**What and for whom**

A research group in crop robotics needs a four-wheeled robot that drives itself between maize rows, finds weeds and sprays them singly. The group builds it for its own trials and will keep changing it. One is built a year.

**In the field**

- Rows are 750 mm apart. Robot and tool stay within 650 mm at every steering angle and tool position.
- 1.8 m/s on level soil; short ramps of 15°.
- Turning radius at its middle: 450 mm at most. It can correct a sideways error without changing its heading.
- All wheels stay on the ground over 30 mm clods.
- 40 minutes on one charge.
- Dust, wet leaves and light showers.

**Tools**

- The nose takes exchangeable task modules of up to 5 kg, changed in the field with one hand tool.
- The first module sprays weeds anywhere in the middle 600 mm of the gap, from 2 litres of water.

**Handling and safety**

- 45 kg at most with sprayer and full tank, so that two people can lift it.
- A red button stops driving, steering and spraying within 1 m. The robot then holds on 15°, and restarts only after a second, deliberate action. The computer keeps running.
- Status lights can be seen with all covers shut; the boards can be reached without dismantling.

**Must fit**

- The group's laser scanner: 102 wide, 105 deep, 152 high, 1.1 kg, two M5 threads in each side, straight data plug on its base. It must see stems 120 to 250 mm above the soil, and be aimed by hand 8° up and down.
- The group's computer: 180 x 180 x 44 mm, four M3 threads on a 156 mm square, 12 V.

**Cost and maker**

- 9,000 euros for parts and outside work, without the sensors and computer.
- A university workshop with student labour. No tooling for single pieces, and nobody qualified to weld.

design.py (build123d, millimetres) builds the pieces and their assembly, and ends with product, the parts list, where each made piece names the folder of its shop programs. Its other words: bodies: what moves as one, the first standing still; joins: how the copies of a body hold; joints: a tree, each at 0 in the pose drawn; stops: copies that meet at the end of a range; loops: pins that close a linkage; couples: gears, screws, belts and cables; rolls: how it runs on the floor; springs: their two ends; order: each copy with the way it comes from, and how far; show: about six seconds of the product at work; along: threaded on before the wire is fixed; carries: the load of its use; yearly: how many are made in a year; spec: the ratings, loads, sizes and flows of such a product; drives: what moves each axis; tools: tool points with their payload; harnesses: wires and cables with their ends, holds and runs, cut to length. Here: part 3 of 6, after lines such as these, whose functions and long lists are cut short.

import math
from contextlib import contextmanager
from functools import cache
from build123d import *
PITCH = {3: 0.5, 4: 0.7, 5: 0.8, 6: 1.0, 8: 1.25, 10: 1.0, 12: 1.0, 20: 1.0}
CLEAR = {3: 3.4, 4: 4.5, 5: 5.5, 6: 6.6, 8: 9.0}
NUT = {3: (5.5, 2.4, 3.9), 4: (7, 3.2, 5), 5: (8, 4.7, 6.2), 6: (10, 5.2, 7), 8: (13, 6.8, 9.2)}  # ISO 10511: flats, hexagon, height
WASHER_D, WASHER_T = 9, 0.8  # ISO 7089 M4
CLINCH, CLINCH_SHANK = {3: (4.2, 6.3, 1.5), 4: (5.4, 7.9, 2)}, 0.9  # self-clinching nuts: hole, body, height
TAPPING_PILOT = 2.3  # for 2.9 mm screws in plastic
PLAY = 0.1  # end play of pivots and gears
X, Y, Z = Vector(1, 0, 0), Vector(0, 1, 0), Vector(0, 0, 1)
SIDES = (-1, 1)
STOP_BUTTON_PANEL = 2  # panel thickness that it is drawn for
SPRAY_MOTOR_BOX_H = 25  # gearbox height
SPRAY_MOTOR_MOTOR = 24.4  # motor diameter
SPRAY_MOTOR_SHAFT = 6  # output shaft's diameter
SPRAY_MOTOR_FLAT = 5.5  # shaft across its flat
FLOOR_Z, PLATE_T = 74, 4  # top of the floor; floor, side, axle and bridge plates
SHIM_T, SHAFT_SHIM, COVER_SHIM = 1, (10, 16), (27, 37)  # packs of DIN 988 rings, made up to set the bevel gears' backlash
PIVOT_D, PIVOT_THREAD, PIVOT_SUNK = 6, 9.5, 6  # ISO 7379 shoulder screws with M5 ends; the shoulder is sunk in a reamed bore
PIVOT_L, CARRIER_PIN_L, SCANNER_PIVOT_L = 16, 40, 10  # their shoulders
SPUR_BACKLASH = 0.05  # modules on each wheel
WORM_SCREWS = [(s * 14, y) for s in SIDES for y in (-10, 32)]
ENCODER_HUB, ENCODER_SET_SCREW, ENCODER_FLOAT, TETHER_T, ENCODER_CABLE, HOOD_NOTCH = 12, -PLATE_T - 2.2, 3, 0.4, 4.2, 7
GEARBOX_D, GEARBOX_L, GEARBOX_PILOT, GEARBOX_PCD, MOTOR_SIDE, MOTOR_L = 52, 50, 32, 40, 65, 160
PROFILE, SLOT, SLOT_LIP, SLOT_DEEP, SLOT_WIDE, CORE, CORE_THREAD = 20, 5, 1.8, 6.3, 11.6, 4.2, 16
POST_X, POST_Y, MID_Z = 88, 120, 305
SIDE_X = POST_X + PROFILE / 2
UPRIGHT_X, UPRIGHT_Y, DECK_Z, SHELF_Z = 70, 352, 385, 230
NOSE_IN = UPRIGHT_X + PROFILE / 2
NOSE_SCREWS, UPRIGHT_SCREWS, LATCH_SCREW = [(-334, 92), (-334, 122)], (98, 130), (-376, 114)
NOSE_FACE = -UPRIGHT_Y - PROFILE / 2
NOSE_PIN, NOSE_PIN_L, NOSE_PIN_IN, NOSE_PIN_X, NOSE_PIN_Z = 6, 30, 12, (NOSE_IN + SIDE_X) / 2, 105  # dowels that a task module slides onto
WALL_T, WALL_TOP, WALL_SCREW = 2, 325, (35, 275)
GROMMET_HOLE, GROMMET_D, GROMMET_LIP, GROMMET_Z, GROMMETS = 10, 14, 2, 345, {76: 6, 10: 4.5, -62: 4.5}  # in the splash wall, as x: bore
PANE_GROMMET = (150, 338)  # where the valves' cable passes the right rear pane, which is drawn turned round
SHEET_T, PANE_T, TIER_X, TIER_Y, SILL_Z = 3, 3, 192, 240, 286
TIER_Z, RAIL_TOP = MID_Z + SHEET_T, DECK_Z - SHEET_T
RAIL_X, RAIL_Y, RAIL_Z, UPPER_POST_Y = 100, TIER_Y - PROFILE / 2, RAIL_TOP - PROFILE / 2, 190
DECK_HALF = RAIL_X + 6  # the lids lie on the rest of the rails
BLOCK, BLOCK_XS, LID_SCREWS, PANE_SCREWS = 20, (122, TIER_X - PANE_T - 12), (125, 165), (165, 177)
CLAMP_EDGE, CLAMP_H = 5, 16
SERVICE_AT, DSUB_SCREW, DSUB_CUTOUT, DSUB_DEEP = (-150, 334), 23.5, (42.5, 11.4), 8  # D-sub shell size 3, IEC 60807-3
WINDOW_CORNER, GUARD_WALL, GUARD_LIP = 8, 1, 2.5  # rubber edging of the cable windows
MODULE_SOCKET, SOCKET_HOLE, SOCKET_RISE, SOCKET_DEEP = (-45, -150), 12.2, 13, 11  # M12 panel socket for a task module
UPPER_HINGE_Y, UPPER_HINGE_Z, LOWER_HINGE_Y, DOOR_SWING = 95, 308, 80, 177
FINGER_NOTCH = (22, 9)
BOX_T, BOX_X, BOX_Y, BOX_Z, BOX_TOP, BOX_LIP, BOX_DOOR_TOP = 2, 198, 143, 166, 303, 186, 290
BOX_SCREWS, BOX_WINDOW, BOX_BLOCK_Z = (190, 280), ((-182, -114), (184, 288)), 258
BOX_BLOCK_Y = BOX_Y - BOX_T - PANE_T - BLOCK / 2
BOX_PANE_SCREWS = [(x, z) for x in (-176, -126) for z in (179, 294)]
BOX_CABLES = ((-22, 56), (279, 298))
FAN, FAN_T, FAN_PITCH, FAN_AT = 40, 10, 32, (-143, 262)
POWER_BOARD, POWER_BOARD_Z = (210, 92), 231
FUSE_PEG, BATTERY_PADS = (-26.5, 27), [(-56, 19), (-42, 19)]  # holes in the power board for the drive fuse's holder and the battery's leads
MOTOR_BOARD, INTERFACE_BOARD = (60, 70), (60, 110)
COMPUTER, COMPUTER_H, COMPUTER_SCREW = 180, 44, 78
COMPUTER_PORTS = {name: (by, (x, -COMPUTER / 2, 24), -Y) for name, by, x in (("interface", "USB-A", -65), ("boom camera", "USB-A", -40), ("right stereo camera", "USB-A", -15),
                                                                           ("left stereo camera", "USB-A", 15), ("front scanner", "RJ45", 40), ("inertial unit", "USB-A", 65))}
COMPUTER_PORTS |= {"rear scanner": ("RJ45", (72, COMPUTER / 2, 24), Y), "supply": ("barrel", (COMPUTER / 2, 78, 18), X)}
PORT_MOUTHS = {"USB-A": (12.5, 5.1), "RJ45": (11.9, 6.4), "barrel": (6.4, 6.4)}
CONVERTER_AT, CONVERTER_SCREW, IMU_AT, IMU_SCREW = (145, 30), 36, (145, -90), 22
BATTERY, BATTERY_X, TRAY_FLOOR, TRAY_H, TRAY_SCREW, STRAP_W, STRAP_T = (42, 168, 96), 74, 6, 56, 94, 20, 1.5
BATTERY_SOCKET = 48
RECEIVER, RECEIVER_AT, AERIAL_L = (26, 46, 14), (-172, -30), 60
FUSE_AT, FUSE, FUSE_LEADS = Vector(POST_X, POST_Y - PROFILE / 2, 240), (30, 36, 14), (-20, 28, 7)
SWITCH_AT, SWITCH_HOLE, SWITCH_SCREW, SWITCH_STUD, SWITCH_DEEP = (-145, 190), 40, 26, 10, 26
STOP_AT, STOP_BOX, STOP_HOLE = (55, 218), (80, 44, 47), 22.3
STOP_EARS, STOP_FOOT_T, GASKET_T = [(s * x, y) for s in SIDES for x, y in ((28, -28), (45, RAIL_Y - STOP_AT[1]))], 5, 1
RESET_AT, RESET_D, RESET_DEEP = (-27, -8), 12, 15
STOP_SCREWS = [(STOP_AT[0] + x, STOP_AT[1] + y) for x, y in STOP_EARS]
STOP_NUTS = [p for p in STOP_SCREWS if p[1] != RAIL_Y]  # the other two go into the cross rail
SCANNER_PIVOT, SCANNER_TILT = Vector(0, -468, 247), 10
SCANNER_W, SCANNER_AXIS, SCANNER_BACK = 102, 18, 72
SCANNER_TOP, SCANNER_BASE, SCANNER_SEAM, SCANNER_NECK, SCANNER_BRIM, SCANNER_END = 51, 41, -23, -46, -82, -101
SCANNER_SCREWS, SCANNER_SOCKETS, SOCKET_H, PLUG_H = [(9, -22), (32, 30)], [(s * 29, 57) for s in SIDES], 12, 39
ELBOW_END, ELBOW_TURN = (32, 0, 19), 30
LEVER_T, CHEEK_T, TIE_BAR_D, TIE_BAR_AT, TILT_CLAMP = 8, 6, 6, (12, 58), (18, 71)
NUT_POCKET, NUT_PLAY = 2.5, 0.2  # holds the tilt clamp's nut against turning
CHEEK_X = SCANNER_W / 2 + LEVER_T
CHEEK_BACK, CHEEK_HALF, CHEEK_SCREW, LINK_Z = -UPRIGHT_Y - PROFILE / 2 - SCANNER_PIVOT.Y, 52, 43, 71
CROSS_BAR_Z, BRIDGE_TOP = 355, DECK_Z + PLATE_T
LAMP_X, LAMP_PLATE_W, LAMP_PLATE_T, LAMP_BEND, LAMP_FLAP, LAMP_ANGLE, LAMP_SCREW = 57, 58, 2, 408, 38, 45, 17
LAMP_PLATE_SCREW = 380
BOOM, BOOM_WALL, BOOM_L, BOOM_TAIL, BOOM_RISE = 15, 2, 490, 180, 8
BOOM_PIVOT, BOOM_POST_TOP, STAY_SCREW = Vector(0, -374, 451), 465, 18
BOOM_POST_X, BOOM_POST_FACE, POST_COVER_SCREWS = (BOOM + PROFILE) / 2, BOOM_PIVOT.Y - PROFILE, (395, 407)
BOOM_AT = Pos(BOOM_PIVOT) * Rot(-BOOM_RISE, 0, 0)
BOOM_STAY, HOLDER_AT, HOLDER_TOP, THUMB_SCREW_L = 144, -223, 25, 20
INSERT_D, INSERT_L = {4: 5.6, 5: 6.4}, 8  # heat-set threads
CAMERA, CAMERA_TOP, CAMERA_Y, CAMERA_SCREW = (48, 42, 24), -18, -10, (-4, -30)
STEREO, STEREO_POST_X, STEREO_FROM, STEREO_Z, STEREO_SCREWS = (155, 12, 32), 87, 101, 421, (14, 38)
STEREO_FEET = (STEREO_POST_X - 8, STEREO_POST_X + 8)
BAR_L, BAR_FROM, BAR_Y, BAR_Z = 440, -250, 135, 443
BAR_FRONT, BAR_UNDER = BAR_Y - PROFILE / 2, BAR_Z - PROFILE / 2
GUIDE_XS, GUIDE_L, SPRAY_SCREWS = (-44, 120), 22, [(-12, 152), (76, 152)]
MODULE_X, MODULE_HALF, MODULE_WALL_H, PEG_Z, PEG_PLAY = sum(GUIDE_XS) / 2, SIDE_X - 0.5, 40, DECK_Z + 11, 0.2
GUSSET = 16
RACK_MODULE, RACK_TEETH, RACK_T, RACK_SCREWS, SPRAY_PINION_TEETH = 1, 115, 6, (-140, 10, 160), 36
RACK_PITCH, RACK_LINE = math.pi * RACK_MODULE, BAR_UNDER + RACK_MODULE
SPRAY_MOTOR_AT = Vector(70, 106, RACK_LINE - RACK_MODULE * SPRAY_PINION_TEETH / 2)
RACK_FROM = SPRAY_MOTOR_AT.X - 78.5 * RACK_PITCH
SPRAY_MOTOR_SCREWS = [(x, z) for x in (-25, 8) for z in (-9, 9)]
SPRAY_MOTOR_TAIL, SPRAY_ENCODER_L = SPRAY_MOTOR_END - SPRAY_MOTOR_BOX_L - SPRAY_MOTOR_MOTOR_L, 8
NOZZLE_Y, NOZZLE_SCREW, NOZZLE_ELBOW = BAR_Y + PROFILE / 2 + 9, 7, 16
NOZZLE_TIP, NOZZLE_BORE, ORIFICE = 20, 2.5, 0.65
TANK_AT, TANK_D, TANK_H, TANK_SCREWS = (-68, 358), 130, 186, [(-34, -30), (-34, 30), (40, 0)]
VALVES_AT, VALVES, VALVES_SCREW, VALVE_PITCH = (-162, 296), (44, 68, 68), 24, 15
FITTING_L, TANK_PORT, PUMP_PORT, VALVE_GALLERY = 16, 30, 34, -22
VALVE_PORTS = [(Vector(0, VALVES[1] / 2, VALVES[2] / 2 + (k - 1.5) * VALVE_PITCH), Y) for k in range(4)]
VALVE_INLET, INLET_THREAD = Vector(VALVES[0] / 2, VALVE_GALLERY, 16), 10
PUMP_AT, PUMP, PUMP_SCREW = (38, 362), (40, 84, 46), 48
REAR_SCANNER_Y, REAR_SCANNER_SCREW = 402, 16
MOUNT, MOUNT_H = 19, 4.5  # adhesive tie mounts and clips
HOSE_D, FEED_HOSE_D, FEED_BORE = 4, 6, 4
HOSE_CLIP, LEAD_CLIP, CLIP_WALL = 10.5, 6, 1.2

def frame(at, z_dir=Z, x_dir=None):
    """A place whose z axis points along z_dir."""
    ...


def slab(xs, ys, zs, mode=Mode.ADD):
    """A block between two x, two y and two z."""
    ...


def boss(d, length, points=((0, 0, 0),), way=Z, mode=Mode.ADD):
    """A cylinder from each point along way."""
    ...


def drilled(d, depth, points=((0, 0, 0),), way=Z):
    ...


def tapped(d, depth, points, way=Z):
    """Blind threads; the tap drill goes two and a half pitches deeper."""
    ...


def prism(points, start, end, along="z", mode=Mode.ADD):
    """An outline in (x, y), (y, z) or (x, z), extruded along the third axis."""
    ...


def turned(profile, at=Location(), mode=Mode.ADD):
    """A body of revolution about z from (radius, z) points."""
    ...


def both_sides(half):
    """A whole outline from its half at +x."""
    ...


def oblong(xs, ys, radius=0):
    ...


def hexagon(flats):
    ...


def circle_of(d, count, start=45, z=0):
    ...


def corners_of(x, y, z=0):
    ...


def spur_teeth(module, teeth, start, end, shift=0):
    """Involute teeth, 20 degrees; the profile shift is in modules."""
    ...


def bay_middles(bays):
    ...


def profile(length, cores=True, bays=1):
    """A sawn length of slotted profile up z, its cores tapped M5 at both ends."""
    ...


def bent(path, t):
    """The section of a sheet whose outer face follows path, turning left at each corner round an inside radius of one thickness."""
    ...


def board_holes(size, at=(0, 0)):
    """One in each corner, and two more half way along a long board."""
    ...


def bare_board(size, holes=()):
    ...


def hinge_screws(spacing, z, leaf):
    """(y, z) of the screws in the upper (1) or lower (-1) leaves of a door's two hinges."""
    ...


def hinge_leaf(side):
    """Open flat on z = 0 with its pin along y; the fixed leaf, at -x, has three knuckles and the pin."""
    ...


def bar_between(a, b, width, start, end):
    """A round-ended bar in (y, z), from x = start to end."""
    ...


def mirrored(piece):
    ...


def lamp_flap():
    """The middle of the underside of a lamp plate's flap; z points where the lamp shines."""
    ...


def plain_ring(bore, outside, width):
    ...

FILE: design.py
@cache
def make_deck():
    with BuildPart() as deck:
        prism(oblong((-DECK_HALF, DECK_HALF), (-TIER_Y - PANE_T, TIER_Y + PANE_T), 2), 0, SHEET_T)
        drilled(CLEAR[5], SHEET_T, corners_of(RAIL_X, UPPER_POST_Y))
        drilled(CLEAR[4], SHEET_T, [(s * x, -RAIL_Y) for s in SIDES for x in (STAY_SCREW, *STEREO_FEET)] + STOP_SCREWS)
        drilled(CLINCH[4][0], SHEET_T, STOP_NUTS + SPRAY_SCREWS)
        drilled(SOCKET_HOLE, SHEET_T, [MODULE_SOCKET])
        prism(oblong((STOP_AT[0] - 36, STOP_AT[0] + 36), (STOP_AT[1] - 19, STOP_AT[1] + 2), 5), 0, SHEET_T, mode=Mode.SUBTRACT)
    return deck.part


def box_lid():
    prism(oblong((DECK_HALF + 0.5, TIER_X), (-TIER_Y - PANE_T, TIER_Y + PANE_T), 2), 0, PANE_T)
    drilled(CLEAR[4], PANE_T, [(x, s * RAIL_Y) for x in LID_SCREWS for s in SIDES])


@cache
def make_left_lid():
    with BuildPart() as lid:
        box_lid()
    return lid.part


@cache
def make_right_lid():
    """Drawn turned round, as the left one lies."""
    x, y = (-v for v in SWITCH_AT)
    with BuildPart() as lid:
        box_lid()
        drilled(SWITCH_HOLE, PANE_T, [(x, y)])
        drilled(CLEAR[4], PANE_T, [(x + s * SWITCH_SCREW, y) for s in SIDES])
    return lid.part


def end_pane():
    prism(oblong((DECK_HALF + 2, TIER_X), (TIER_Z + 0.5, RAIL_TOP), 2), 0, PANE_T)
    drilled(CLEAR[4], PANE_T, [(x, RAIL_Z) for x in PANE_SCREWS])
    drilled(CLEAR[3], PANE_T, [(x, TIER_Z + BLOCK / 2) for x in BLOCK_XS])


@cache
def make_end_pane():
    with BuildPart() as pane:
        end_pane()
    return pane.part


@cache
def make_valve_pane():
    """Drawn turned round, as the left one stands."""
    with BuildPart() as pane:
        end_pane()
        drilled(GROMMET_HOLE, PANE_T, [PANE_GROMMET])
        drilled(GROMMET_D + 1, PANE_T - WALL_T, [(*PANE_GROMMET, WALL_T)])  # leaves the thickness that the grommet is made for
    return pane.part


def d_shape(width, height):
    """A D-sub shell, whose ends lean 10 degrees."""
    lean = height / 2 * math.tan(math.radians(10))
    return both_sides([(width / 2 - lean, -height / 2, 2.5), (width / 2 + lean, height / 2, 2.5)])


@cache
def make_socket_pane():
    """Drawn turned round, as the left one stands."""
    x, z = -SERVICE_AT[0], SERVICE_AT[1]
    with BuildPart() as pane:
        end_pane()
        prism([(x + u, z + v, r) for u, v, r in d_shape(*DSUB_CUTOUT)], 0, PANE_T, mode=Mode.SUBTRACT)
        prism(oblong((x - DSUB_SCREW - 1.7, x + DSUB_SCREW + 1.7), (z - 1.6, z + 1.6), 1.5), 0, PANE_T, mode=Mode.SUBTRACT)
    return pane.part


@cache
def make_service_socket():
    """Its flange lies on z = 0."""
    with BuildPart() as socket:
        prism(oblong((-DSUB_SCREW - 3, DSUB_SCREW + 3), (-6.25, 6.25), 1), 0, 1)
        prism(d_shape(38.4, 7.9), -DSUB_DEEP, 7)
        drilled(3.1, 1, [(s * DSUB_SCREW, 0) for s in SIDES])
        drilled(1.1, 5, [(2.77 * k / 2, 1.42 * (-1) ** k, 2) for k in range(-12, 13)])
    return socket.part


@cache
def make_pane_clamp():
    with BuildPart() as clamp:
        prism(oblong((PANE_SCREWS[0] - CLAMP_EDGE, PANE_SCREWS[1] + CLAMP_EDGE), (RAIL_Z - CLAMP_H / 2, RAIL_Z + CLAMP_H / 2), 2), 0, WALL_T)
        drilled(CLEAR[4], WALL_T, [(x, RAIL_Z) for x in PANE_SCREWS])
    return clamp.part


@cache
def make_corner_block():
    with BuildPart() as block:
        Box(BLOCK, BLOCK, BLOCK)
        chamfer(block.edges(), 1)
        for way in (X, Y, Z):
            drilled(TAPPING_PILOT, BLOCK, [way * -BLOCK / 2], way)
    return block.part


@cache
def make_door_block():
    with BuildPart() as block:
        Box(BLOCK, BLOCK, BLOCK)
        chamfer(block.edges(), 1)
        drilled(INSERT_D[4], INSERT_L + 1, [(-BLOCK / 2, 0, 0)], X)
    return block.part


@cache
def make_upper_door():
    with BuildPart() as door:
        prism(oblong((0.5 - TIER_Y, TIER_Y - 0.5), (UPPER_HINGE_Z + 1, RAIL_TOP - 0.5), 2), 0, PANE_T)
        prism(oblong((-FINGER_NOTCH[0] / 2, FINGER_NOTCH[0] / 2), (RAIL_TOP - FINGER_NOTCH[1], DECK_Z + 5), 4), 0, PANE_T, mode=Mode.SUBTRACT)
        drilled(CLEAR[3], PANE_T, hinge_screws(UPPER_HINGE_Y, UPPER_HINGE_Z, 1))
        drilled(CLEAR[5], PANE_T, [(s * RAIL_Y, RAIL_Z) for s in SIDES])
    return door.part


@cache
def make_lower_door():
    with BuildPart() as door:
        prism(oblong((-BOX_Y, BOX_Y), (BOX_LIP + 1, BOX_DOOR_TOP), 2), 0, PANE_T)
        drilled(CLEAR[3], PANE_T, hinge_screws(LOWER_HINGE_Y, BOX_LIP, 1))
        drilled(CLEAR[4], PANE_T, [(s * BOX_BLOCK_Y, BOX_BLOCK_Z) for s in SIDES])
    return door.part


@cache
def make_hinge_fixed_leaf():
    return hinge_leaf(-1)


@cache
def make_hinge_moving_leaf():
    return hinge_leaf(1)


@cache
def make_lower_box():
    """One bent sheet: back, two window frames, bottom and hinge lip."""
    t, front, heel, sole = BOX_T, PANE_T - BOX_X, BOX_Z + 4 * BOX_T, BOX_Y - 3 * BOX_T
    with BuildPart() as box:
        prism(bent([(front, -BOX_Y), (-SIDE_X, -BOX_Y), (-SIDE_X, BOX_Y), (front, BOX_Y)], t), heel, BOX_TOP)
        prism(bent([(-BOX_X, BOX_LIP), (-BOX_X, BOX_Z), (-SIDE_X, BOX_Z), (-SIDE_X, heel)], t), -sole, sole, "y")
        slab((front, SHEET_T + 1 - TIER_X), (-BOX_Y, BOX_Y), (SILL_Z - 1, BOX_TOP), Mode.SUBTRACT)
        prism(oblong(*BOX_WINDOW, 3), -BOX_Y, BOX_Y, "y", Mode.SUBTRACT)
        drilled(CLEAR[3], 2 * BOX_Y, [(x, -BOX_Y, z) for x, z in BOX_PANE_SCREWS], Y)
        prism(oblong(*BOX_CABLES, WINDOW_CORNER), -SIDE_X - t, -SIDE_X, "x", Mode.SUBTRACT)
        drilled(CLEAR[4], t, [(-SIDE_X, s * POST_Y, z) for s in SIDES for z in BOX_SCREWS], -X)
        drilled(CLEAR[3], t, [(-SIDE_X, y, z) for y, z in board_holes(POWER_BOARD, (0, POWER_BOARD_Z))], -X)
        drilled(CLINCH[3][0], t, [(-BOX_X, y, z) for y, z in hinge_screws(LOWER_HINGE_Y, BOX_LIP, -1)], X)
    return box.part


def box_pane():
    prism([(PANE_T - BOX_X, BOX_Z + 5, 2), (-SIDE_X - 6, BOX_Z + 5, 2), (-SIDE_X - 6, BOX_TOP - 4, 2), (5 - TIER_X, BOX_TOP - 4, 2), (5 - TIER_X, SILL_Z - 2, 2), (PANE_T - BOX_X, SILL_Z - 2, 2)], 0, PANE_T)
    drilled(CLEAR[3], PANE_T, BOX_PANE_SCREWS)


@cache
def make_fan_pane():
    with BuildPart() as pane:
        box_pane()
        drilled(FAN - 5, PANE_T, [FAN_AT])
        drilled(CLEAR[3], PANE_T, [(FAN_AT[0] + x, FAN_AT[1] + z) for x, z, _ in corners_of(FAN_PITCH / 2, FAN_PITCH / 2)])
    return pane.part


@cache
def make_vent_pane():
    with BuildPart() as pane:
        box_pane()
        for z in range(196, 250, 10):
            prism(oblong((FAN_AT[0] - 28, FAN_AT[0] + 18), (z, z + 5), 2), 0, PANE_T, mode=Mode.SUBTRACT)
    return pane.part


@cache
def make_fan():
    with BuildPart() as fan:
        prism(oblong((-FAN / 2, FAN / 2), (-FAN / 2, FAN / 2), 3), 0, FAN_T)
        drilled(FAN - 3, FAN_T, [(0, 0, 1)])
        boss(21, FAN_T - 1)
        with PolarLocations(13.5, 7):
            with Locations((0, 0, 5.5)):
                Box(8, 8, 0.8, rotation=(40, 0, 0))
        drilled(CLEAR[3], FAN_T, corners_of(FAN_PITCH / 2, FAN_PITCH / 2))
    return fan.part


# ---------------------------------------------------------------- electrics
@cache
def make_power_board():
    return bare_board(POWER_BOARD, [(2.4, [FUSE_PEG]), (4.4, BATTERY_PADS)])


@cache
def make_motor_board():
    return bare_board(MOTOR_BOARD)

@cache
def make_interface_board():
    return bare_board(INTERFACE_BOARD)


@cache
def make_computer():
    half = COMPUTER / 2
    with BuildPart() as computer:
        prism(oblong((-half, half), (-half, half), 4), 0, COMPUTER_H)
        with Locations((0, 0, COMPUTER_H)):
            with GridLocations(10, 0, 16, 1):
                Box(6, COMPUTER, 16, mode=Mode.SUBTRACT)  # cooling fins
        drilled(3, 8, corners_of(COMPUTER_SCREW, COMPUTER_SCREW))
        for by, at, out in COMPUTER_PORTS.values():
            with Locations(frame(at, out)):
                Box(*PORT_MOUTHS[by], 26, mode=Mode.SUBTRACT)
    return computer.part


def eared_case(size, screw, d=3):
    """A case with a mounting ear at each end."""
    prism(oblong((-size[0] / 2, size[0] / 2), (-size[1] / 2, size[1] / 2), 3), 0, size[2])
    prism(oblong((-8, 8), (-screw - 6, screw + 6), 4), 0, SHEET_T)
    drilled(CLEAR[d], SHEET_T, [(0, s * screw) for s in SIDES])


@cache
def make_converter():
    with BuildPart() as converter:
        eared_case((64, 60, 28), CONVERTER_SCREW)
        with Locations((0, 0, 28)):
            with GridLocations(7, 0, 8, 1):
                Box(4, 60, 12, mode=Mode.SUBTRACT)
    return converter.part


@cache
def make_inertial_unit():
    with BuildPart() as unit:
        eared_case((36, 32, 20), IMU_SCREW)
    return unit.part


@cache
def make_battery():
    with BuildPart() as battery:
        Box(*BATTERY, align=(Align.CENTER, Align.CENTER, Align.MIN))
        fillet(battery.edges().filter_by(Axis.Y), 4)
        with Locations((0, BATTERY_SOCKET, BATTERY[2])):
            Box(10.2, 21.2, 20, mode=Mode.SUBTRACT)  # XT90 socket
            Box(8, 19, 10, align=(Align.CENTER, Align.CENTER, Align.MAX))
    return battery.part


@cache
def make_battery_tray():
    x, y, gap = BATTERY[0] / 2 + 0.3, BATTERY[1] / 2 + 0.3, STRAP_W / 2 + 1
    with BuildPart() as tray:
        prism(oblong((-x - 2, x + 2), (-y - 2, y + 2), 2), 0, TRAY_H)
        prism(oblong((-10, 10), (-TRAY_SCREW - 7, TRAY_SCREW + 7), 4), 0, TRAY_FLOOR)
        slab((-x, x), (-y, y), (TRAY_FLOOR, TRAY_H), Mode.SUBTRACT)
        drilled(CLEAR[4], TRAY_FLOOR, [(0, s * TRAY_SCREW) for s in SIDES])
        slab((-x - 2, x + 2), (-gap, gap), (0, 2), Mode.SUBTRACT)  # the strap passes under the floor
        for s in SIDES:
            slab((s * BATTERY[0] / 2, s * (x + 2)), (-gap, gap), (0, TRAY_H), Mode.SUBTRACT)
    return tray.part


@cache
def make_battery_strap():
    x, top = BATTERY[0] / 2, TRAY_FLOOR + BATTERY[2]
    with BuildPart() as strap:
        prism(both_sides([(x + STRAP_T, 2 - STRAP_T, STRAP_T), (x + STRAP_T, top + STRAP_T, 4 + STRAP_T)]), -STRAP_W / 2, STRAP_W / 2, "y")
        prism(both_sides([(x, 2), (x, top, 4)]), -STRAP_W / 2, STRAP_W / 2, "y", Mode.SUBTRACT)
    return strap.part


@cache
def make_fuse_holder():
    """Its back lies on z = 0, with the hole of its tab at the origin; the cap pulls off along x."""
    (x, y, _), (long, wide, high) = FUSE_LEADS, FUSE
    with BuildPart() as holder:
        prism(oblong((y - wide / 2, y + wide / 2), (0, high), 3), x, x + long, "x")
        prism(oblong((-7, 7), (-7, y), 4), 0, 2)
        drilled(CLEAR[4], 2)
    return holder.part


@cache
def make_main_switch():
    with BuildPart() as switch:
        prism(oblong((-SWITCH_SCREW - 7, SWITCH_SCREW + 7), (-22, 22), 14), 0, 5)
        boss(26, 16)
        boss(SWITCH_HOLE - 1, SWITCH_DEEP, way=-Z)
        boss(5, 12, [(s * SWITCH_STUD, 0, -SWITCH_DEEP) for s in SIDES], -Z)
        drilled(CLEAR[4], 5, [(s * SWITCH_SCREW, 0) for s in SIDES])
        drilled(12, 10, [(0, 0, 6)])
        drilled(16, 3, [(0, 0, 6)])  # the bayonet groove
    return switch.part


@cache
def make_main_switch_key():
    with BuildPart() as key:
        boss(12, 10, [(0, 0, 6)])
        slab((-7.5, 7.5), (-1.5, 1.5), (6, 9))
        boss(24, 6, [(0, 0, 16)])
        prism(both_sides([(10, 22), (20, 28, 4), (20, 40, 6)]), -4, 4, "x")
    return key.part


@cache
def make_stop_box():
    x, y, high = STOP_BOX[0] / 2, STOP_BOX[1] / 2, STOP_BOX[2]
    with BuildPart() as box:
        prism(oblong((-x, x), (-y, y), 6), 0, high)
        stop_box_foot(STOP_FOOT_T, high - STOP_BUTTON_PANEL)
        drilled(STOP_HOLE, high)  # IEC 60947-5-1 panel hole
        drilled(RESET_D + 0.3, high, [RESET_AT])
    return box.part


def stop_box_foot(thickness, room):
    x, y = STOP_BOX[0] / 2, STOP_BOX[1] / 2
    prism(both_sides([(x + 10, y + 3, 4), (x + 10, 2, 4), (x + 2, -6, 4), (x + 2, 4 - y, 4), (x - 4, -y - 12, 4)]), 0, thickness)
    prism(oblong((2 - x, x - 2), (2 - y, y - 2), 4), 0, room, mode=Mode.SUBTRACT)
    drilled(CLEAR[4], thickness, STOP_EARS)


@cache
def make_stop_gasket():
    with BuildPart() as gasket:
        stop_box_foot(GASKET_T, GASKET_T)
    return gasket.part


@cache
def make_reset_button():
    with BuildPart() as button:  # its plunger moves 1.5 mm; drawn at rest
        turned([(0, 4), (4.5, 4, 1), (4.5, 2), (6.5, 2), (7.5, 1), (7.5, 0), (RESET_D / 2, 0), (RESET_D / 2, -RESET_DEEP), (0, -RESET_DEEP)])
    return button.part


@cache
def make_panel_nut():
    with BuildPart() as nut:
        prism(hexagon(15), 0, 3)
        drilled(12, 3)
    return nut.part


@cache
def make_module_socket():
    """Its sealed flange lies on z = 0."""
    with BuildPart() as socket:
        prism(hexagon(17), 0, 4)
        boss(15, SOCKET_RISE)
        boss(12, SOCKET_DEEP, way=-Z)
        drilled(12, 9, [(0, 0, SOCKET_RISE)], -Z)  # M12, IEC 61076-2-101
    return socket.part


@cache
def make_radio_receiver():
    x, y, high = RECEIVER[0] / 2, RECEIVER[1] / 2, RECEIVER[2]
    with BuildPart() as receiver:
        prism(oblong((-x, x), (-y, y), 2), 0, high)
        boss(4, AERIAL_L, [(5 - x, 5 - y, high)])
    return receiver.part


# ---------------------------------------------------------------- scanner, lamps, boom and cameras
def scanner_plan(inset=0):
    r = SCANNER_W / 2 - inset
    return both_sides([(r, SCANNER_AXIS - r, r - 1), (r, SCANNER_BACK - inset, 10)])


@cache
def make_scanner_case():
    with BuildPart() as case:
        prism(scanner_plan(), SCANNER_NECK, SCANNER_BASE)
        fillet(case.edges().group_by(Axis.Z)[0], 4)
        prism(scanner_plan(-1), SCANNER_SEAM, SCANNER_SEAM + 0.8, mode=Mode.SUBTRACT)
        prism(scanner_plan(0.6), SCANNER_SEAM, SCANNER_SEAM + 0.8)
        boss(12, SCANNER_W, [(-SCANNER_W / 2, *SCANNER_SCREWS[0])], X)
        prism(both_sides([(19, SCANNER_SEAM + 2), (18, 14, 9)]), -40, SCANNER_AXIS - 45, "y", Mode.SUBTRACT)  # recess of the display
        slab((-6, 6), (-40, SCANNER_AXIS - 48), (SCANNER_NECK, SCANNER_SEAM), Mode.SUBTRACT)
        for s in SIDES:
            drilled(5, 9, [(s * SCANNER_W / 2, y, z) for y, z in SCANNER_SCREWS], X * -s)
    return case.part


@cache
def make_scanner_display():
    back = SCANNER_AXIS - 45
    with BuildPart() as display:
        prism(both_sides([(18, SCANNER_SEAM + 3), (17, 12, 8)]), back - 2.5, back, "y")
        boss(7, 0.6, [(x, back - 2.5, z) for x, z in ((-11, -14), (0, -14), (11, -14), (-11, -1), (11, -1))], -Y)
        slab((-4, 4), (back - 3, back - 1.5), (-6, 6), Mode.SUBTRACT)
    return display.part


@cache
def make_scanner_base():
    with BuildPart() as base:
        prism(scanner_plan(), SCANNER_BASE, SCANNER_TOP)
        chamfer(base.edges().group_by(Axis.Z)[-1], 1)
        boss(16, SOCKET_H, [(*at, SCANNER_TOP) for at in SCANNER_SOCKETS])  # M12 sockets, IEC 61076-2-101
        drilled(12, 9, [(*at, SCANNER_TOP + 3) for at in SCANNER_SOCKETS])
        drilled(1, 8, [(x + u, y + v, SCANNER_TOP + 4) for x, y in SCANNER_SOCKETS for u, v, _ in circle_of(16.2, 18, 10)])  # knurl of the coupling nuts
    return base.part


@cache
def make_scanner_hood():
    with BuildPart() as hood:
        turned([(0, SCANNER_NECK), (36, SCANNER_NECK), (36, SCANNER_NECK - 3), (33, SCANNER_NECK - 4), (45, SCANNER_BRIM), (47.5, SCANNER_BRIM), (47, SCANNER_END, 5), (0, SCANNER_END)], Pos(0, SCANNER_AXIS, 0))
        prism([(SCANNER_AXIS - 30, SCANNER_NECK), (SCANNER_AXIS - 30, SCANNER_NECK - 2), (SCANNER_AXIS - 51, SCANNER_NECK - 2, 2), (SCANNER_AXIS - 51, SCANNER_SEAM),
               (SCANNER_AXIS - 48, SCANNER_SEAM), (SCANNER_AXIS - 48, SCANNER_NECK)], -6, 6, "x")
    return hood.part


@cache
def make_scanner_plug():
    with BuildPart() as plug:
        turned([(0, -8), (6, -8), (6, 0), (7.5, 0), (7.5, 7), (7.1, 7.5), (7.5, 8), (7.5, 14), (6.5, 18), (6, 32), (7, 33), (7, PLUG_H), (0, PLUG_H)])
    return plug.part


@cache
def make_scanner_supply_plug():
    with BuildPart() as plug:
        turned([(0, -8), (6, -8), (6, 0), (7.5, 0), (7.5, 10), (6, 10), (6, ELBOW_END[2] + 6.5, 2), (0, ELBOW_END[2] + 6.5)])
        turned([(0, 0), (5.5, 0), (5.5, 16), (3.5, ELBOW_END[0]), (0, ELBOW_END[0])], frame((0, 0, ELBOW_END[2]), X))
    return plug.part


@cache
def make_left_scanner_lever():
    low, high = SCANNER_SCREWS
    with BuildPart() as lever:
        bar_between(low, (TIE_BAR_AT[0] - 1, TILT_CLAMP[1]), 15, 0, LEVER_T)
        bar_between(high, TIE_BAR_AT, 14, 0, LEVER_T)
        bar_between((0, 0), (8, 0), 18, 0, LEVER_T)
        boss(14, LEVER_T, [(0, *TILT_CLAMP), (0, 19, 38)], X)
        drilled(CLEAR[5], LEVER_T, [(0, *low), (0, *high)], X)
        drilled(INSERT_D[5], LEVER_T, way=X)
        drilled(4.3, LEVER_T, [(0, *TILT_CLAMP)], X)
        prism([(TILT_CLAMP[0] + y, TILT_CLAMP[1] + z) for y, z in hexagon(NUT[4][0] + NUT_PLAY)], 0, NUT_POCKET, "x", Mode.SUBTRACT)
        drilled(CLEAR[3], LEVER_T, [(0, *TIE_BAR_AT)], X)
        drilled(10.2, 3, [(LEVER_T, *low), (LEVER_T, *high)], -X)  # the screws' heads lie under the cheek
        drilled(6.6, 3, [(LEVER_T, *TIE_BAR_AT)], -X)
    return lever.part


@cache
def make_right_scanner_lever():
    return mirrored(make_left_scanner_lever())


@cache
def make_scanner_tie_bar():
    with BuildPart() as bar:
        boss(TIE_BAR_D, SCANNER_W)
        tapped(3, 9, [(0, 0, 0)])
        tapped(3, 9, [(0, 0, SCANNER_W)], -Z)
    return bar.part


@cache
def make_left_cheek():
    start, back = CHEEK_X + 0.2, CHEEK_BACK
    with BuildPart() as cheek:
        prism([(back, -CHEEK_HALF), (back, CHEEK_HALF), (24, 32, 30), (-4, 0, 5), (14, -17, 20)], start, CHEEK_X + CHEEK_T, "x")
        bar_between((-4, 0), (6, 0), 18, start, CHEEK_X + SCANNER_PIVOT_L - 0.2)
        slab((start, NOSE_IN), (back - 6, back), (-CHEEK_HALF, CHEEK_HALF))
        drilled(27, CHEEK_T, [(CHEEK_X, 29, 6)], X)
        drilled(PIVOT_D + 0.25, SCANNER_PIVOT_L, [(CHEEK_X, 0, 0)], X)
        prism(oblong((back - 22, back - 9), (-31, 35), 5), start, CHEEK_X + CHEEK_T, "x", Mode.SUBTRACT)
        prism([(back - 27, -30, 2), (back - 27, 36, 2), (back - 60, 4, 2)], CHEEK_X + CHEEK_T / 2, CHEEK_X + CHEEK_T, "x", Mode.SUBTRACT)
        drilled(CLEAR[4], 6, [(UPRIGHT_X, back, z) for z in (-CHEEK_SCREW, -15, 0, 15, CHEEK_SCREW)], -Y)
    return cheek.part


@cache
def make_right_cheek():
    return mirrored(make_left_cheek())


@cache
def make_left_tilt_link():
    with BuildPart() as link:
        prism([(CHEEK_BACK, LINK_Z - 8), (CHEEK_BACK, LINK_Z + 8), (-12, LINK_Z + 10, 8), (-12, LINK_Z - 8, 8), (34, LINK_Z - 11, 20), (56, LINK_Z - 8, 20)], CHEEK_X, CHEEK_X + CHEEK_T, "x")
        slab((CHEEK_X, NOSE_IN), (CHEEK_BACK - 6, CHEEK_BACK), (LINK_Z - 12, LINK_Z + 12))
        with BuildSketch(Plane.YZ.offset(CHEEK_X)):
            SlotArc(Edge.make_three_point_arc(*(Vector(TILT_CLAMP).rotate(Axis.Z, k * SCANNER_TILT) for k in (-1, 0, 1))), 4.3)
        extrude(amount=CHEEK_T, dir=X, mode=Mode.SUBTRACT)
        drilled(CLEAR[4], 6, [(UPRIGHT_X, CHEEK_BACK, LINK_Z)], -Y)
    return link.part


@cache
def make_right_tilt_link():
    return mirrored(make_left_tilt_link())


@cache
def make_cross_bar():
    with BuildPart() as bar:
        profile(2 * UPRIGHT_X - PROFILE)
    return bar.part


@cache
def make_bridge_plate():
    with BuildPart() as plate:
        prism(both_sides([(NOSE_IN, BOOM_PIVOT.Y - PROFILE, 3), (NOSE_IN, -TIER_Y - 30, 6), (UPRIGHT_X, -TIER_Y - 14, 6), (UPRIGHT_X, PROFILE - TIER_Y, 3)]), 0, PLATE_T)
        prism(oblong((-52, 52), (14 - UPRIGHT_Y, -TIER_Y - 14), 10), 0, PLATE_T, mode=Mode.SUBTRACT)
        drilled(CLEAR[5], PLATE_T, [(s * UPRIGHT_X, -UPRIGHT_Y) for s in SIDES] + [(s * BOOM_POST_X, BOOM_PIVOT.Y + y) for s in SIDES for y in bay_middles(2)])
        drilled(CLEAR[4], PLATE_T, [(s * STAY_SCREW, -RAIL_Y) for s in SIDES])
        drilled(4, PLATE_T, [(s * LAMP_X, -LAMP_PLATE_SCREW) for s in SIDES])
    return plate.part


@cache
def make_lamp_plate():
    """Has both holes for the upright's screw, so that it serves left and right."""
    angle, flap = math.radians(LAMP_ANGLE), lamp_flap()
    with BuildPart() as plate:
        prism(bent([(-LAMP_BEND - LAMP_FLAP * math.cos(angle), LAMP_FLAP * math.sin(angle)), (-LAMP_BEND, 0), (PROFILE / 2 - UPRIGHT_Y, 0)], LAMP_PLATE_T), -LAMP_PLATE_W / 2, LAMP_PLATE_W / 2, "x")
        drilled(CLEAR[5], LAMP_PLATE_T, [(s * (UPRIGHT_X - LAMP_X), -UPRIGHT_Y) for s in SIDES])
        drilled(CLEAR[4], LAMP_PLATE_T, [(0, -LAMP_PLATE_SCREW)])
        drilled(CLINCH[3][0], LAMP_PLATE_T, [flap.position + X * s * LAMP_SCREW for s in SIDES], -flap.z_axis.direction)
    return plate.part


@cache
def make_lamp():
    with BuildPart() as lamp:
        prism(oblong((-LAMP_SCREW - 4, LAMP_SCREW + 4), (-6, 6), 1), 0, 4)
        turned([(0, 0), (13, 0), (13, 7), (11.5, 8), (12, 25), (9.8, 25), (9.8, 24.5), (10.5, 24.5), (10.5, 21), (0, 21)])
        slab((-7, 7), (-15, 15), (0, 7))
        with Locations((0, 0, 3.5)):
            with GridLocations(3, 27, 4, 2):
                Box(1.4, 3, 7, mode=Mode.SUBTRACT)  # fins of the heat sink
        for s in SIDES:
            slab((s * LAMP_SCREW, s * (LAMP_SCREW + 4)), (-1, 1), (0, 4), Mode.SUBTRACT)
        drilled(CLEAR[3], 4, [(s * LAMP_SCREW, 0) for s in SIDES])
    return lamp.part


@cache
def make_lamp_lens():
    with BuildPart() as lens:
        turned([(0, 21), (10.5, 21), (10.5, 24.5), (8, 24.5), (4, 22), (0, 22)])
    return lens.part


@cache
def make_boom_post():
    with BuildPart() as post:
        profile(BOOM_POST_TOP - BRIDGE_TOP, bays=2)
        drilled(CLEAR[6], PROFILE, [(-PROFILE / 2, 0, BOOM_PIVOT.Z - BRIDGE_TOP)], X)
    return post.part


@cache
def make_post_cover():
    """Drawn flat: its y is the height."""
    with BuildPart() as cover:
        prism(oblong((0.5 - PROFILE / 2, PROFILE / 2 - 0.5), (BRIDGE_TOP, BOOM_POST_TOP), 1), 0, WALL_T)
        drilled(CLEAR[4], WALL_T, [(0, z) for z in POST_COVER_SCREWS])
    return cover.part


@cache
def make_boom():
    """Square tube along y, its bolt at the origin."""
    half, inside = BOOM / 2, BOOM / 2 - BOOM_WALL
    with BuildPart() as boom:
        slab((-half, half), (BOOM_TAIL - BOOM_L, BOOM_TAIL), (-half, half))
        slab((-inside, inside), (BOOM_TAIL - BOOM_L, BOOM_TAIL), (-inside, inside), Mode.SUBTRACT)
        drilled(CLEAR[6], BOOM, [(-half, 0, 0)], X)
        drilled(CLEAR[4], BOOM, [(0, BOOM_STAY, -half)])
    return boom.part


@cache
def make_boom_plug():
    half, inside, tip = BOOM / 2, BOOM / 2 - BOOM_WALL, BOOM_TAIL - BOOM_L
    with BuildPart() as plug:
        slab((-half, half), (tip - 2, tip), (-half, half))
        slab((-inside, inside), (tip, tip + 10), (-inside, inside))
    return plug.part


@cache
def make_boom_stay():
    seat = BOOM_AT * Pos(0, BOOM_STAY, -BOOM / 2)
    with BuildPart() as stay:
        prism(both_sides([(STAY_SCREW + 7, BRIDGE_TOP), (STAY_SCREW + 7, BRIDGE_TOP + PLATE_T), (11, BRIDGE_TOP + PLATE_T, 2), (11, seat.position.Z + 6)]), -RAIL_Y - 9, 9 - RAIL_Y, "y")
        with Locations(seat):
            Box(BOOM + 0.5, 40, BOOM, align=(Align.CENTER, Align.CENTER, Align.MIN), mode=Mode.SUBTRACT)
        drilled(INSERT_D[4], INSERT_L + 1, [seat.position], -seat.z_axis.direction)
        drilled(CLEAR[4], PLATE_T, [(s * STAY_SCREW, -RAIL_Y, BRIDGE_TOP) for s in SIDES])
    return stay.part


@cache
def make_camera_holder():
    half, gap, front = CAMERA[0] / 2, BOOM / 2 + 0.2, CAMERA_Y - CAMERA[1] / 2 - 0.3
    with BuildPart() as holder:
        prism(both_sides([(half, CAMERA_TOP), (half, CAMERA_SCREW[1] - 9), (half + 4, CAMERA_SCREW[1] - 9), (half + 4, -6), (7, HOLDER_TOP, 3)]), -14, 20, "y")
        prism([(-14, HOLDER_TOP), (4, HOLDER_TOP), (20, 14), (20, -8), (5, -22), (3, -40), (-11, -40), (-14, -10)], -half - 4, half + 4, "x", Mode.INTERSECT)
        slab((-gap, gap), (-14, 20), (-BOOM / 2, gap + 0.2), Mode.SUBTRACT)
        prism([(-14, -BOOM / 2), (front - 3, CAMERA_TOP + 3), (front - 3, CAMERA_TOP - 3), (front, CAMERA_TOP - 3), (front, CAMERA_TOP), (-14, CAMERA_TOP)], -6, 6, "x")  # rib over the camera's front edge
        drilled(CLEAR[4], HOLDER_TOP, [(0, -4, 0)])
        drilled(INSERT_D[4], INSERT_L, [(0, -4, HOLDER_TOP)], -Z)
        drilled(CLEAR[3], 2 * half + 8, [(-half - 4, *CAMERA_SCREW)], X)
    return holder.part


@cache
def make_thread_insert(d):
    return plain_ring(d, INSERT_D[d], INSERT_L)


@cache
def make_thumb_screw():
    neck, head = THUMB_SCREW_L, THUMB_SCREW_L + 6
    with BuildPart() as screw:
        turned([(0, 0), (2, 0), (2, neck), (4, neck), (4, head), (8, head), (8, head + 3.5), (0, head + 3.5)])
        drilled(1.2, 4, circle_of(16.4, 20, z=head))
    return screw.part


@cache
def make_boom_camera():
    bottom = CAMERA_TOP - CAMERA[2]
    with BuildPart() as camera:
        prism(oblong((-CAMERA[0] / 2, CAMERA[0] / 2), (CAMERA_Y - CAMERA[1] / 2, CAMERA_Y + CAMERA[1] / 2), 2), bottom, CAMERA_TOP)
        chamfer(camera.edges().group_by(Axis.Z)[0], 1.5)
        turned([(0, 0), (8, 0), (8, -5), (6.5, -5), (6.5, -7), (7.5, -7), (7.5, -12), (5, -13), (0, -14)], Pos(0, CAMERA_Y, bottom))
        for s in SIDES:
            drilled(3, 6, [(s * CAMERA[0] / 2, *CAMERA_SCREW)], X * -s)
    return camera.part


@cache
def make_stereo_camera():
    """Its back lies on y = 0, its inner end on x = 0."""
    length, deep, high = STEREO
    with BuildPart() as camera:
        prism(oblong((0, length), (-high / 2, high / 2), 2), -deep, 0, "y")
        slab((3, length - 3), (-deep, 1.5 - deep), (3.5 - high / 2, high / 2 - 3.5), Mode.SUBTRACT)
        drilled(3, 6, [(x, 0, 0) for x in STEREO_SCREWS], -Y)
    return camera.part


@cache
def make_stereo_glass():
    length, deep, high = STEREO
    with BuildPart() as glass:
        slab((3, length - 3), (0.3 - deep, 1.5 - deep), (3.5 - high / 2, high / 2 - 3.5))
        drilled(7, 0.4, [(x, 0.3 - deep, 0) for x in (30, 100, 130)], Y)
        slab((19, 20), (-deep, 0.7 - deep), (-high / 2, high / 2), Mode.SUBTRACT)  # seam of the plug's cover
    return glass.part


@cache
def make_left_stereo_post():
    top, reach = STEREO_Z + STEREO[2] / 2 - DECK_Z, STEREO_FROM - STEREO_POST_X
    with BuildPart() as post:
        prism(oblong((-reach, reach), (-12, 12), 11), 0, top)
        prism(oblong((0, reach + STEREO_SCREWS[1] + 8), (top - STEREO[2] + 4, top - 4), 3), 7, 12, "y")
        drilled(8, top, [(x - STEREO_POST_X, 0, PLATE_T) for x in STEREO_FEET])
        drilled(4.2, PLATE_T, [(x - STEREO_POST_X, 0) for x in STEREO_FEET])
        drilled(CLEAR[3], 5, [(reach + x, 7, STEREO_Z - DECK_Z) for x in STEREO_SCREWS], Y)
    return post.part


@cache
def make_right_stereo_post():
    return mirrored(make_left_stereo_post())


# ---------------------------------------------------------------- sprayer and tail
@cache
def make_spray_frame():
    x, y, z = SPRAY_MOTOR_AT
    peg, socket = y + NOSE_FACE - LATCH_SCREW[0], (NOSE_PIN + PEG_PLAY) / 2
    with BuildPart() as carrier:
        prism(oblong((MODULE_X - MODULE_HALF, MODULE_X + MODULE_HALF), (y, SPRAY_SCREWS[0][1] + 7)), DECK_Z, DECK_Z + 5)
        tongue = [(SLOT / 2 - 0.25, BAR_UNDER - 0.2), (SLOT / 2 - 0.25, BAR_UNDER + SLOT_LIP + 0.2), (4.6, BAR_UNDER + SLOT_LIP + 0.2), (4.6, BAR_UNDER + 3.9), (2.8, BAR_UNDER + 5.7)]
        for middle in GUIDE_XS:
            ends = (middle - GUIDE_L / 2, middle + GUIDE_L / 2)
            prism([(BAR_Y + u, v) for u, v in both_sides([(PROFILE / 2, DECK_Z), (PROFILE / 2, BAR_UNDER - 0.2), *tongue])], *ends, "x")
            prism([(y + 4, DECK_Z), (y + 4, BAR_Z + 4), (y + 9, BAR_Z + 4), (y + 9, BAR_UNDER - 3), (BAR_FRONT, BAR_UNDER - 3), (BAR_FRONT, DECK_Z)], *ends, "x")
        for s, middle in zip(SIDES, GUIDE_XS):
            slab((middle, MODULE_X + s * MODULE_HALF), (y, BAR_FRONT + 4), (DECK_Z, DECK_Z + MODULE_WALL_H))
            drilled(4 + PEG_PLAY, 10, [(MODULE_X + s * MODULE_HALF, peg, PEG_Z)], X * -s)
            turned([(0, 0), (socket + 1.5, 0), (socket, 2), (socket, NOSE_PIN_L - NOSE_PIN_IN + 2), (0, NOSE_PIN_L - NOSE_PIN_IN + 2)],
                   frame((MODULE_X + s * NOSE_PIN_X, y, PEG_Z + LATCH_SCREW[1] - NOSE_PIN_Z), Y), Mode.SUBTRACT)  # takes a nose block's dowel
            slab((middle - 2, middle + 2), (y, y + 5), (DECK_Z + MODULE_WALL_H - 14, DECK_Z + MODULE_WALL_H - 6), Mode.SUBTRACT)
            heel = middle - s * GUIDE_L / 2
            prism([(heel, DECK_Z + 5), (heel - s * GUSSET, DECK_Z + 5), (heel, DECK_Z + 5 + GUSSET)], BAR_FRONT, BAR_FRONT + PROFILE, "y")
        prism([(x - 32, DECK_Z), (x + 16, DECK_Z), (x + 16, z + 15, 4), (x - 32, z + 15, 4)], y, y + 4, "y")
        drilled(11, 4, [(x, y, z)], Y)
        drilled(CLEAR[3], 4, [(x + u, y, z + v) for u, v in SPRAY_MOTOR_SCREWS], Y)
        drilled(CLEAR[4], 5, [(*p, DECK_Z) for p in SPRAY_SCREWS])
    return carrier.part


@cache
def make_spray_bar():
    with BuildPart() as bar:
        profile(BAR_L, cores=False)
    return bar.part


@cache
def make_rack():
    """Along x from the origin, its pitch line on z = 0 and its teeth pointing down."""
    m, lean = RACK_MODULE, math.tan(math.radians(20))
    with BuildPart() as rack:
        slab((0, RACK_TEETH * RACK_PITCH), (-RACK_T, 0), (-m, PROFILE - m))
        with BuildSketch(Plane.XZ):
            with Locations(*[((k + 0.5) * RACK_PITCH, 0) for k in range(RACK_TEETH)]):
                Polygon(*both_sides([(RACK_PITCH / 4 + SPUR_BACKLASH + m * lean, -m), (RACK_PITCH / 4 + SPUR_BACKLASH - 1.25 * m * lean, 1.25 * m)]), align=None)
        extrude(amount=RACK_T, mode=Mode.SUBTRACT)
        drilled(CLEAR[4], RACK_T, [(x - RACK_FROM, 0, BAR_Z - RACK_LINE) for x in RACK_SCREWS], -Y)
    return rack.part


@cache
def make_spray_pinion():
    end = BAR_FRONT - SPRAY_MOTOR_AT.Y - 0.5
    with BuildPart() as pinion:
        spur_teeth(RACK_MODULE, SPRAY_PINION_TEETH, end - 5, end)
        boss(14, end - 5, [(0, 0, 5)])
        drilled(SPRAY_MOTOR_SHAFT + PLAY, end)
        slab((SPRAY_MOTOR_FLAT - SPRAY_MOTOR_SHAFT / 2, 4), (-3, 3), (5, end))  # the motor shaft's flat
    return pinion.part


@cache
def make_spray_motor_encoder():
    tail = [(SPRAY_MOTOR_TAIL, 0, -SPRAY_MOTOR_BOX_H / 2)]
    with BuildPart() as cap:
        boss(12, SPRAY_ENCODER_L, tail, -X)
        drilled(0.4 * SPRAY_MOTOR_MOTOR, 4, tail, -X)
    return cap.part


@cache
def make_nozzle_block():
    """Its back lies on the bar at y = 0; the nozzle stands beside the screw, shielded up to its tip."""
    with BuildPart() as block:
        prism([(-14, 0), (14, 0), (14, 6, 2), (2, 6), (2, 17, 4), (-14, 17, 4)], 0, NOZZLE_TIP)
        slab((-14, 14), (0, 2.5), (-8, 0))
        slab((2, 14), (0, 6), (-8, 0))
        drilled(CLEAR[4], 6, [(NOZZLE_SCREW, 0, 0)], Y)
        drilled(9 + PLAY, NOZZLE_TIP, [(-6, 9, 0)])
    return block.part


@cache
def make_nozzle():
    with BuildPart() as nozzle:
        turned([(0, -16), (6, -16), (6, 0), (4.5, 0), (4.5, NOZZLE_TIP - 3), (2.5, NOZZLE_TIP), (0, NOZZLE_TIP)])
        boss(11, NOZZLE_ELBOW, [(0, 0, -9)], Y)
        drilled(HOSE_D, NOZZLE_ELBOW, [(0, 0, -9)], Y)
        drilled(NOZZLE_BORE, NOZZLE_TIP + 9.5, [(0, 0, -10)])
        drilled(ORIFICE, NOZZLE_TIP)
    return nozzle.part


@cache
def make_tail_shelf():
    with BuildPart() as shelf:
        prism(oblong((TANK_AT[0] - TANK_D / 2 + 8, NOSE_IN + 2), (298, REAR_SCANNER_Y + 30), 14), 0, PLATE_T)
        drilled(CLEAR[5], PLATE_T, [(s * UPRIGHT_X, UPRIGHT_Y) for s in SIDES] + [(TANK_AT[0] + x, TANK_AT[1] + y) for x, y in TANK_SCREWS])
        drilled(CLEAR[3], PLATE_T, [(0, REAR_SCANNER_Y + s * REAR_SCANNER_SCREW) for s in SIDES])
        drilled(4, PLATE_T, [(PUMP_AT[0], PUMP_AT[1] + s * PUMP_SCREW) for s in SIDES])
    return shelf.part


@cache
def make_tank():
    r = TANK_D / 2
    with BuildPart() as tank:
        turned([(0, 6), (16, 6), (22, 0), (r, 0, 12), (r, TANK_H, 48), (15, TANK_H), (15, TANK_H + 20), (12.5, TANK_H + 20), (12.5, TANK_H - 2.5), (r - 2.5, TANK_H - 2.5, 45.5), (r - 2.5, 12, 6), (0, 12)])
        boss(12, 14, [(0, r - 2, TANK_PORT)], Y)
        drilled(FEED_HOSE_D, 20, [(0, r - 6, TANK_PORT)], Y)
        drilled(5, 9, TANK_SCREWS)
    return tank.part


@cache
def make_tank_cap():
    with BuildPart() as cap:
        turned([(15, TANK_H + 6), (19, TANK_H + 6), (19, TANK_H + 22), (7, TANK_H + 36), (0, TANK_H + 36), (0, TANK_H + 20), (15, TANK_H + 20)])
        drilled(1.5, 16, [(0, 0, TANK_H + 20)])  # vent
    return cap.part


@cache
def make_pump():
    with BuildPart() as pump:
        eared_case(PUMP, PUMP_SCREW, 4)
        boss(12, PUMP[1] + 4, [(0, -PUMP[1] / 2 - 2, PUMP_PORT)], Y)
        drilled(FEED_HOSE_D, PUMP[1] + 4, [(0, -PUMP[1] / 2 - 2, PUMP_PORT)], Y)
    return pump.part


@cache
def make_valve_block():
    x, y, high = VALVES[0] / 2, VALVES[1] / 2, VALVES[2]
    with BuildPart() as block:  # its four valves are shut without current; the plungers are left out
        prism(oblong((-x, x), (-y, y), 3), 0, high)
        for k in (-1, 0, 1):
            slab((-x, 2 - x), (-y, y - 14), (high / 2 + k * VALVE_PITCH - 0.5, high / 2 + k * VALVE_PITCH + 0.5), Mode.SUBTRACT)
        drilled(4, 9, [(0, s * VALVES_SCREW) for s in SIDES])
        for at, way in VALVE_PORTS:
            drilled(5, 5, [at], -way)
            drilled(2, abs((at - Y * VALVE_GALLERY).dot(way)), [at], -way)
        drilled(INLET_THREAD, 8, [VALVE_INLET], -X)
        drilled(FEED_BORE, x, [VALVE_INLET], -X)
        drilled(FEED_HOSE_D, high - 16, [(0, VALVE_GALLERY, 8)])
    return block.part


@cache
def make_hose_fitting(hose, screw):
    r, bore = hose / 2, hose / 2 - 1
    with BuildPart() as fitting:
        prism(hexagon(hose + 8), 0, 5)
        turned([(bore, -hose), (screw / 2, -hose), (screw / 2, 0), (r + 3.5, 0), (r + 3.5, FITTING_L - 3), (r + 2, FITTING_L - 3), (r + 2, FITTING_L - 1.5), (r + 4, FITTING_L - 1.5),
                (r + 4, FITTING_L), (r, FITTING_L), (r, 5), (bore, 5)])
        drilled(2 * bore, 5)
    return fitting.part


@cache
def make_rear_scanner():
    """Hangs down from z = 0."""
    with BuildPart() as scanner:
        prism(oblong((-30, 30), (-30, 30), 12), -50, 0)
        turned([(0, -50), (28, -50), (24, -86, 4), (0, -86)])
        drilled(3, 6, [(0, s * REAR_SCANNER_SCREW) for s in SIDES], -Z)
    return scanner.part


@cache
def make_tie_mount():
    with BuildPart() as mount:
        prism(oblong((-MOUNT / 2, MOUNT / 2), (-MOUNT / 2, MOUNT / 2), 2), 0, 1.5)
        slab((-4, 4), (-3, 3), (0, MOUNT_H))
        slab((-2, 2), (-3, 3), (1.5, MOUNT_H - 1.2), Mode.SUBTRACT)
    return mount.part


@cache
def make_cable_clip(d):
    """Holds a bundle along x."""
    with BuildPart() as clip:  # its bow opens with a finger; drawn shut
        prism(oblong((-MOUNT / 2, MOUNT / 2), (-MOUNT / 2, MOUNT / 2), 2), 0, 1.5)
        prism(both_sides([(d / 2 + CLIP_WALL, 0), (d / 2 + CLIP_WALL, MOUNT_H + d + CLIP_WALL, d / 2)]), -3, 3, "x")
        drilled(d, 6, [(-3, 0, MOUNT_H + d / 2)], X)
    return clip.part


# ---------------------------------------------------------------- list of pieces
ALU, SHEET_ALU, PROFILE_ALU, STEEL = "aluminium 6061-T6", "aluminium 5052-H32", "aluminium 6063-T6", "alloy steel 42CrMo4"
GREY_PRINT, BLACK = "#b4b9c6 plastic", "black plastic"
PIECES = {}


def thread(d, start, way, length, male=False):
    return {"male": male, "d": d, "pitch": PITCH[d], "from": tuple(start), "to": tuple(Vector(start) + way * length)}


def made(names, material, finish, **more):
    for name in names.split(", "):
        PIECES[name] = {"folder": name.lower().replace(" ", "_").replace("-", "_"), "material": material, "finish": finish, **more}


def bought(name, sold_as, material, finish, grams, **more):
    PIECES[name] = {"bought": sold_as, "material": material, "finish": finish, "grams": grams, **more}

def standard(name):
    """The entry of a fastener, from its name. The screws of drive line, suspension and steering go in with medium threadlocker."""
    kind, _, size = name.rpartition(" ")
    d, _, length = size.lstrip("M").partition("x")
    if kind == "Spring pin":
        bought(name, f"slotted spring pin ISO 8752 {d} x {length}, heavy duty", "spring steel", "oiled spring steel", round(0.0037 * int(d) ** 2 * int(length), 2), flexible=True)
    elif kind == "Standoff":
        d, length = int(d), int(length)
        bought(name, f"hexagon standoff M{d} x {length}, female-female, brass", "brass", "brass", round(0.02 * d * d * length, 1),
               threads=[thread(d, (0, 0, 0), Z, min(10, length / 2)), thread(d, (0, 0, length), -Z, min(10, length / 2))])
    elif kind == "Washer screw":
        bought(name, f"button head screw M{d} x {length} with captive washer, 10.9", "alloy steel 10.9", "zinc steel", round(0.8 + 0.08 * int(length), 1),
               threads=[thread(int(d), (0, 0, 0), -Z, int(length) - WASHER_T, male=True)])
    else:
        norm = {"Cap screw": "ISO4762", "Button screw": "ISO7380", "Set screw": "ISO4026", "Tapping screw": "TAPPING",
                "Lock nut": "ISO10511", "Thin nut": "ISO4035", "Clinch nut": "CLINCH", "Dowel": "ISO2338"}
        PIECES[name] = {"bought": f"{norm[kind]} {size}"}


made("Differential housing, Differential cover", ALU, "#1c1c1e anodised")
made("Bearing cartridge, Motor plate, Inner bulkhead, Outer bulkhead, Lower wishbone, Upper wishbone, Damper clevis, Bearing retainer, Axle plate, Steering crank, Steering bridge, Bridge block", ALU, "aluminium")
made("Hub carrier, Knuckle", "aluminium 7075-T6", "aluminium")
made("Differential carrier, Carrier cap, Output shaft, Pinion shaft, Centre shaft, Bearing spacer, Rear propeller shaft, Steering shaft, Stub axle", STEEL, "steel")
made("Transfer gear, Steering gear, Steering pinion", "steel C45", "blackened steel")
made("Tie rod", "stainless steel 303", "stainless steel")
made("Damper spring", "stainless steel 304", "chrome")
made("Steering hood", "PA12", "#3f9a3a plastic")
made("Gear guard, Motor saddle", "PA12", BLACK)
for ring, grams in (("inner", 12), ("outer", 24)):
    PIECES[f"Bearing 6001 {ring} ring"] = {"bought": "BEARING 6001"}
    bought(f"Bearing 6904 {ring} ring", "ball bearing 6904-2RS, 20 x 37 x 9", "bearing steel", "steel", grams)
bought("Shaft seal", "rotary shaft seal 10 x 22 x 7, type A, nbr", "rubber", "black rubber", 4.6)
for name, length in (("Pivot screw", PIVOT_L), ("Carrier pivot screw", CARRIER_PIN_L), ("Scanner pivot screw", SCANNER_PIVOT_L)):
    bought(name, f"shoulder screw 6 x {length}, M5, ISO 7379, 12.9", "alloy steel 12.9", "steel", round(3.7 + 0.22 * length, 1), threads=[thread(5, (0, 0, 0), -Z, PIVOT_THREAD, male=True)])
for name, (bore, outside), grams in (("Shaft shim", SHAFT_SHIM, 1), ("Cover shim", COVER_SHIM, 3.9)):
    bought(name, f"shim ring DIN 988 {bore} x {outside} x {SHIM_T}, pack in steps of 0.1", "steel", "steel", grams)
for name, material, finish, grams in (("Coupling hub", "steel", "blackened steel", 102), ("Coupling spider", "TPU", "red plastic", 4)):
    bought(name, "jaw coupling size 14, 30 x 50, bores 10 with pin holes, spider 98 Shore A, 12.5 N m, peak 25 N m, 0.17 mm offset, 1.2 degrees", material, finish, grams)
bought("Hood plug", "blanking grommet for a 25 mm hole in a 2 mm wall", "rubber EPDM", "black rubber", 2)
bought("Pivot bush", "flanged plain bush 6 x 8 x 8, flange 12, plastic", "filled pa6 with solid lubricant", "dark grey plastic", 0.35)
bought("Crown wheel", "bevel ring gear module 1.5, 45 teeth, bore 30, four bolt holes, hardened", "hardened steel", "steel", 125)
bought("Bevel pinion", "bevel gear module 1.5, 18 teeth, bore 10, hardened", "hardened steel", "steel", 38)
bought("Side gear", "side gear for 1:5 model car differentials, bevel gear module 1.5, 16 teeth, bore 10 with pin slot, hardened", "hardened steel", "steel", 16)
bought("Spider gear", "spider gear for 1:5 model car differentials, bevel gear module 1.5, 12 teeth, bore 6, hardened", "hardened steel", "steel", 8)
bought("Dowel 3x16", "hardened dowel pin 3 m6 x 16, steel, ISO 8734", "hardened steel, 60 HRC", "ground steel", 0.89)  # drives an output shaft from its side gear
for name, finish, grams in (("Cardan yoke", "blackened steel", 26), ("Cardan cross", "steel", 5), ("Cardan sleeve", "blackened steel", 82), ("Cardan spline", "chrome", 96), ("Cardan bell", "blackened steel", 42)):
    bought(name, "telescopic cardan shaft, universal joint DIN 808 10 x 20 and constant-velocity ball joint, 47 degrees, 20 N m", "steel", finish, grams)
DRIVE_MOTOR = "brushless planetary gear motor 24 V 220 W, 6:1, 617 rpm, 3.1 N m, peak 14.5 N m, with Hall sensors, CAN controller with enable input and 25 A supply limit, and spring-applied brake 1 N m, 24 V 10 W"
bought("Drive motor", DRIVE_MOTOR, "aluminium", "black paint", 3000, threads=[thread(5, (x, 0, z), Y, 10) for x, z, _ in circle_of(GEARBOX_PCD, 4)])
bought("Drive motor shaft", DRIVE_MOTOR, "steel", "steel", 45)
STEERING_MOTOR = "worm gear motor 24 V 30 W, 56:1, 60 rpm, 3.2 N m, shaft 8 mm"
bought("Steering motor", STEERING_MOTOR, "zinc alloy", "zinc alloy", 520, threads=[thread(4, (x, y, 0), Z, 8) for x, y in WORM_SCREWS])
bought("Steering motor shaft", STEERING_MOTOR, "steel", "steel", 18)
for name, grams in (("Encoder", 82), ("Encoder hub", 12), ("Encoder tether", 3)):
    bought(name, "absolute magnetic encoder 36 mm, single turn, SSI over RS-422, 5 V, hollow shaft 6 mm, with stator coupling", "steel", "steel", grams)
PIECES["Encoder hub"]["threads"] = [thread(3, (0, -ENCODER_HUB / 2, ENCODER_SET_SCREW), Y, 3)]
for name, material, finish, grams in (("Rim", "PA6-GF30", "#8d8a84 plastic", 95), ("Tyre", "rubber NR", "#2e2926 rubber", 215), ("Tyre insert", "foam", "dark grey foam", 30)):
    bought(name, "off-road wheel 160 x 65, three spokes, 18 mm square drive, mini-pin tyre glued on", material, finish, grams)
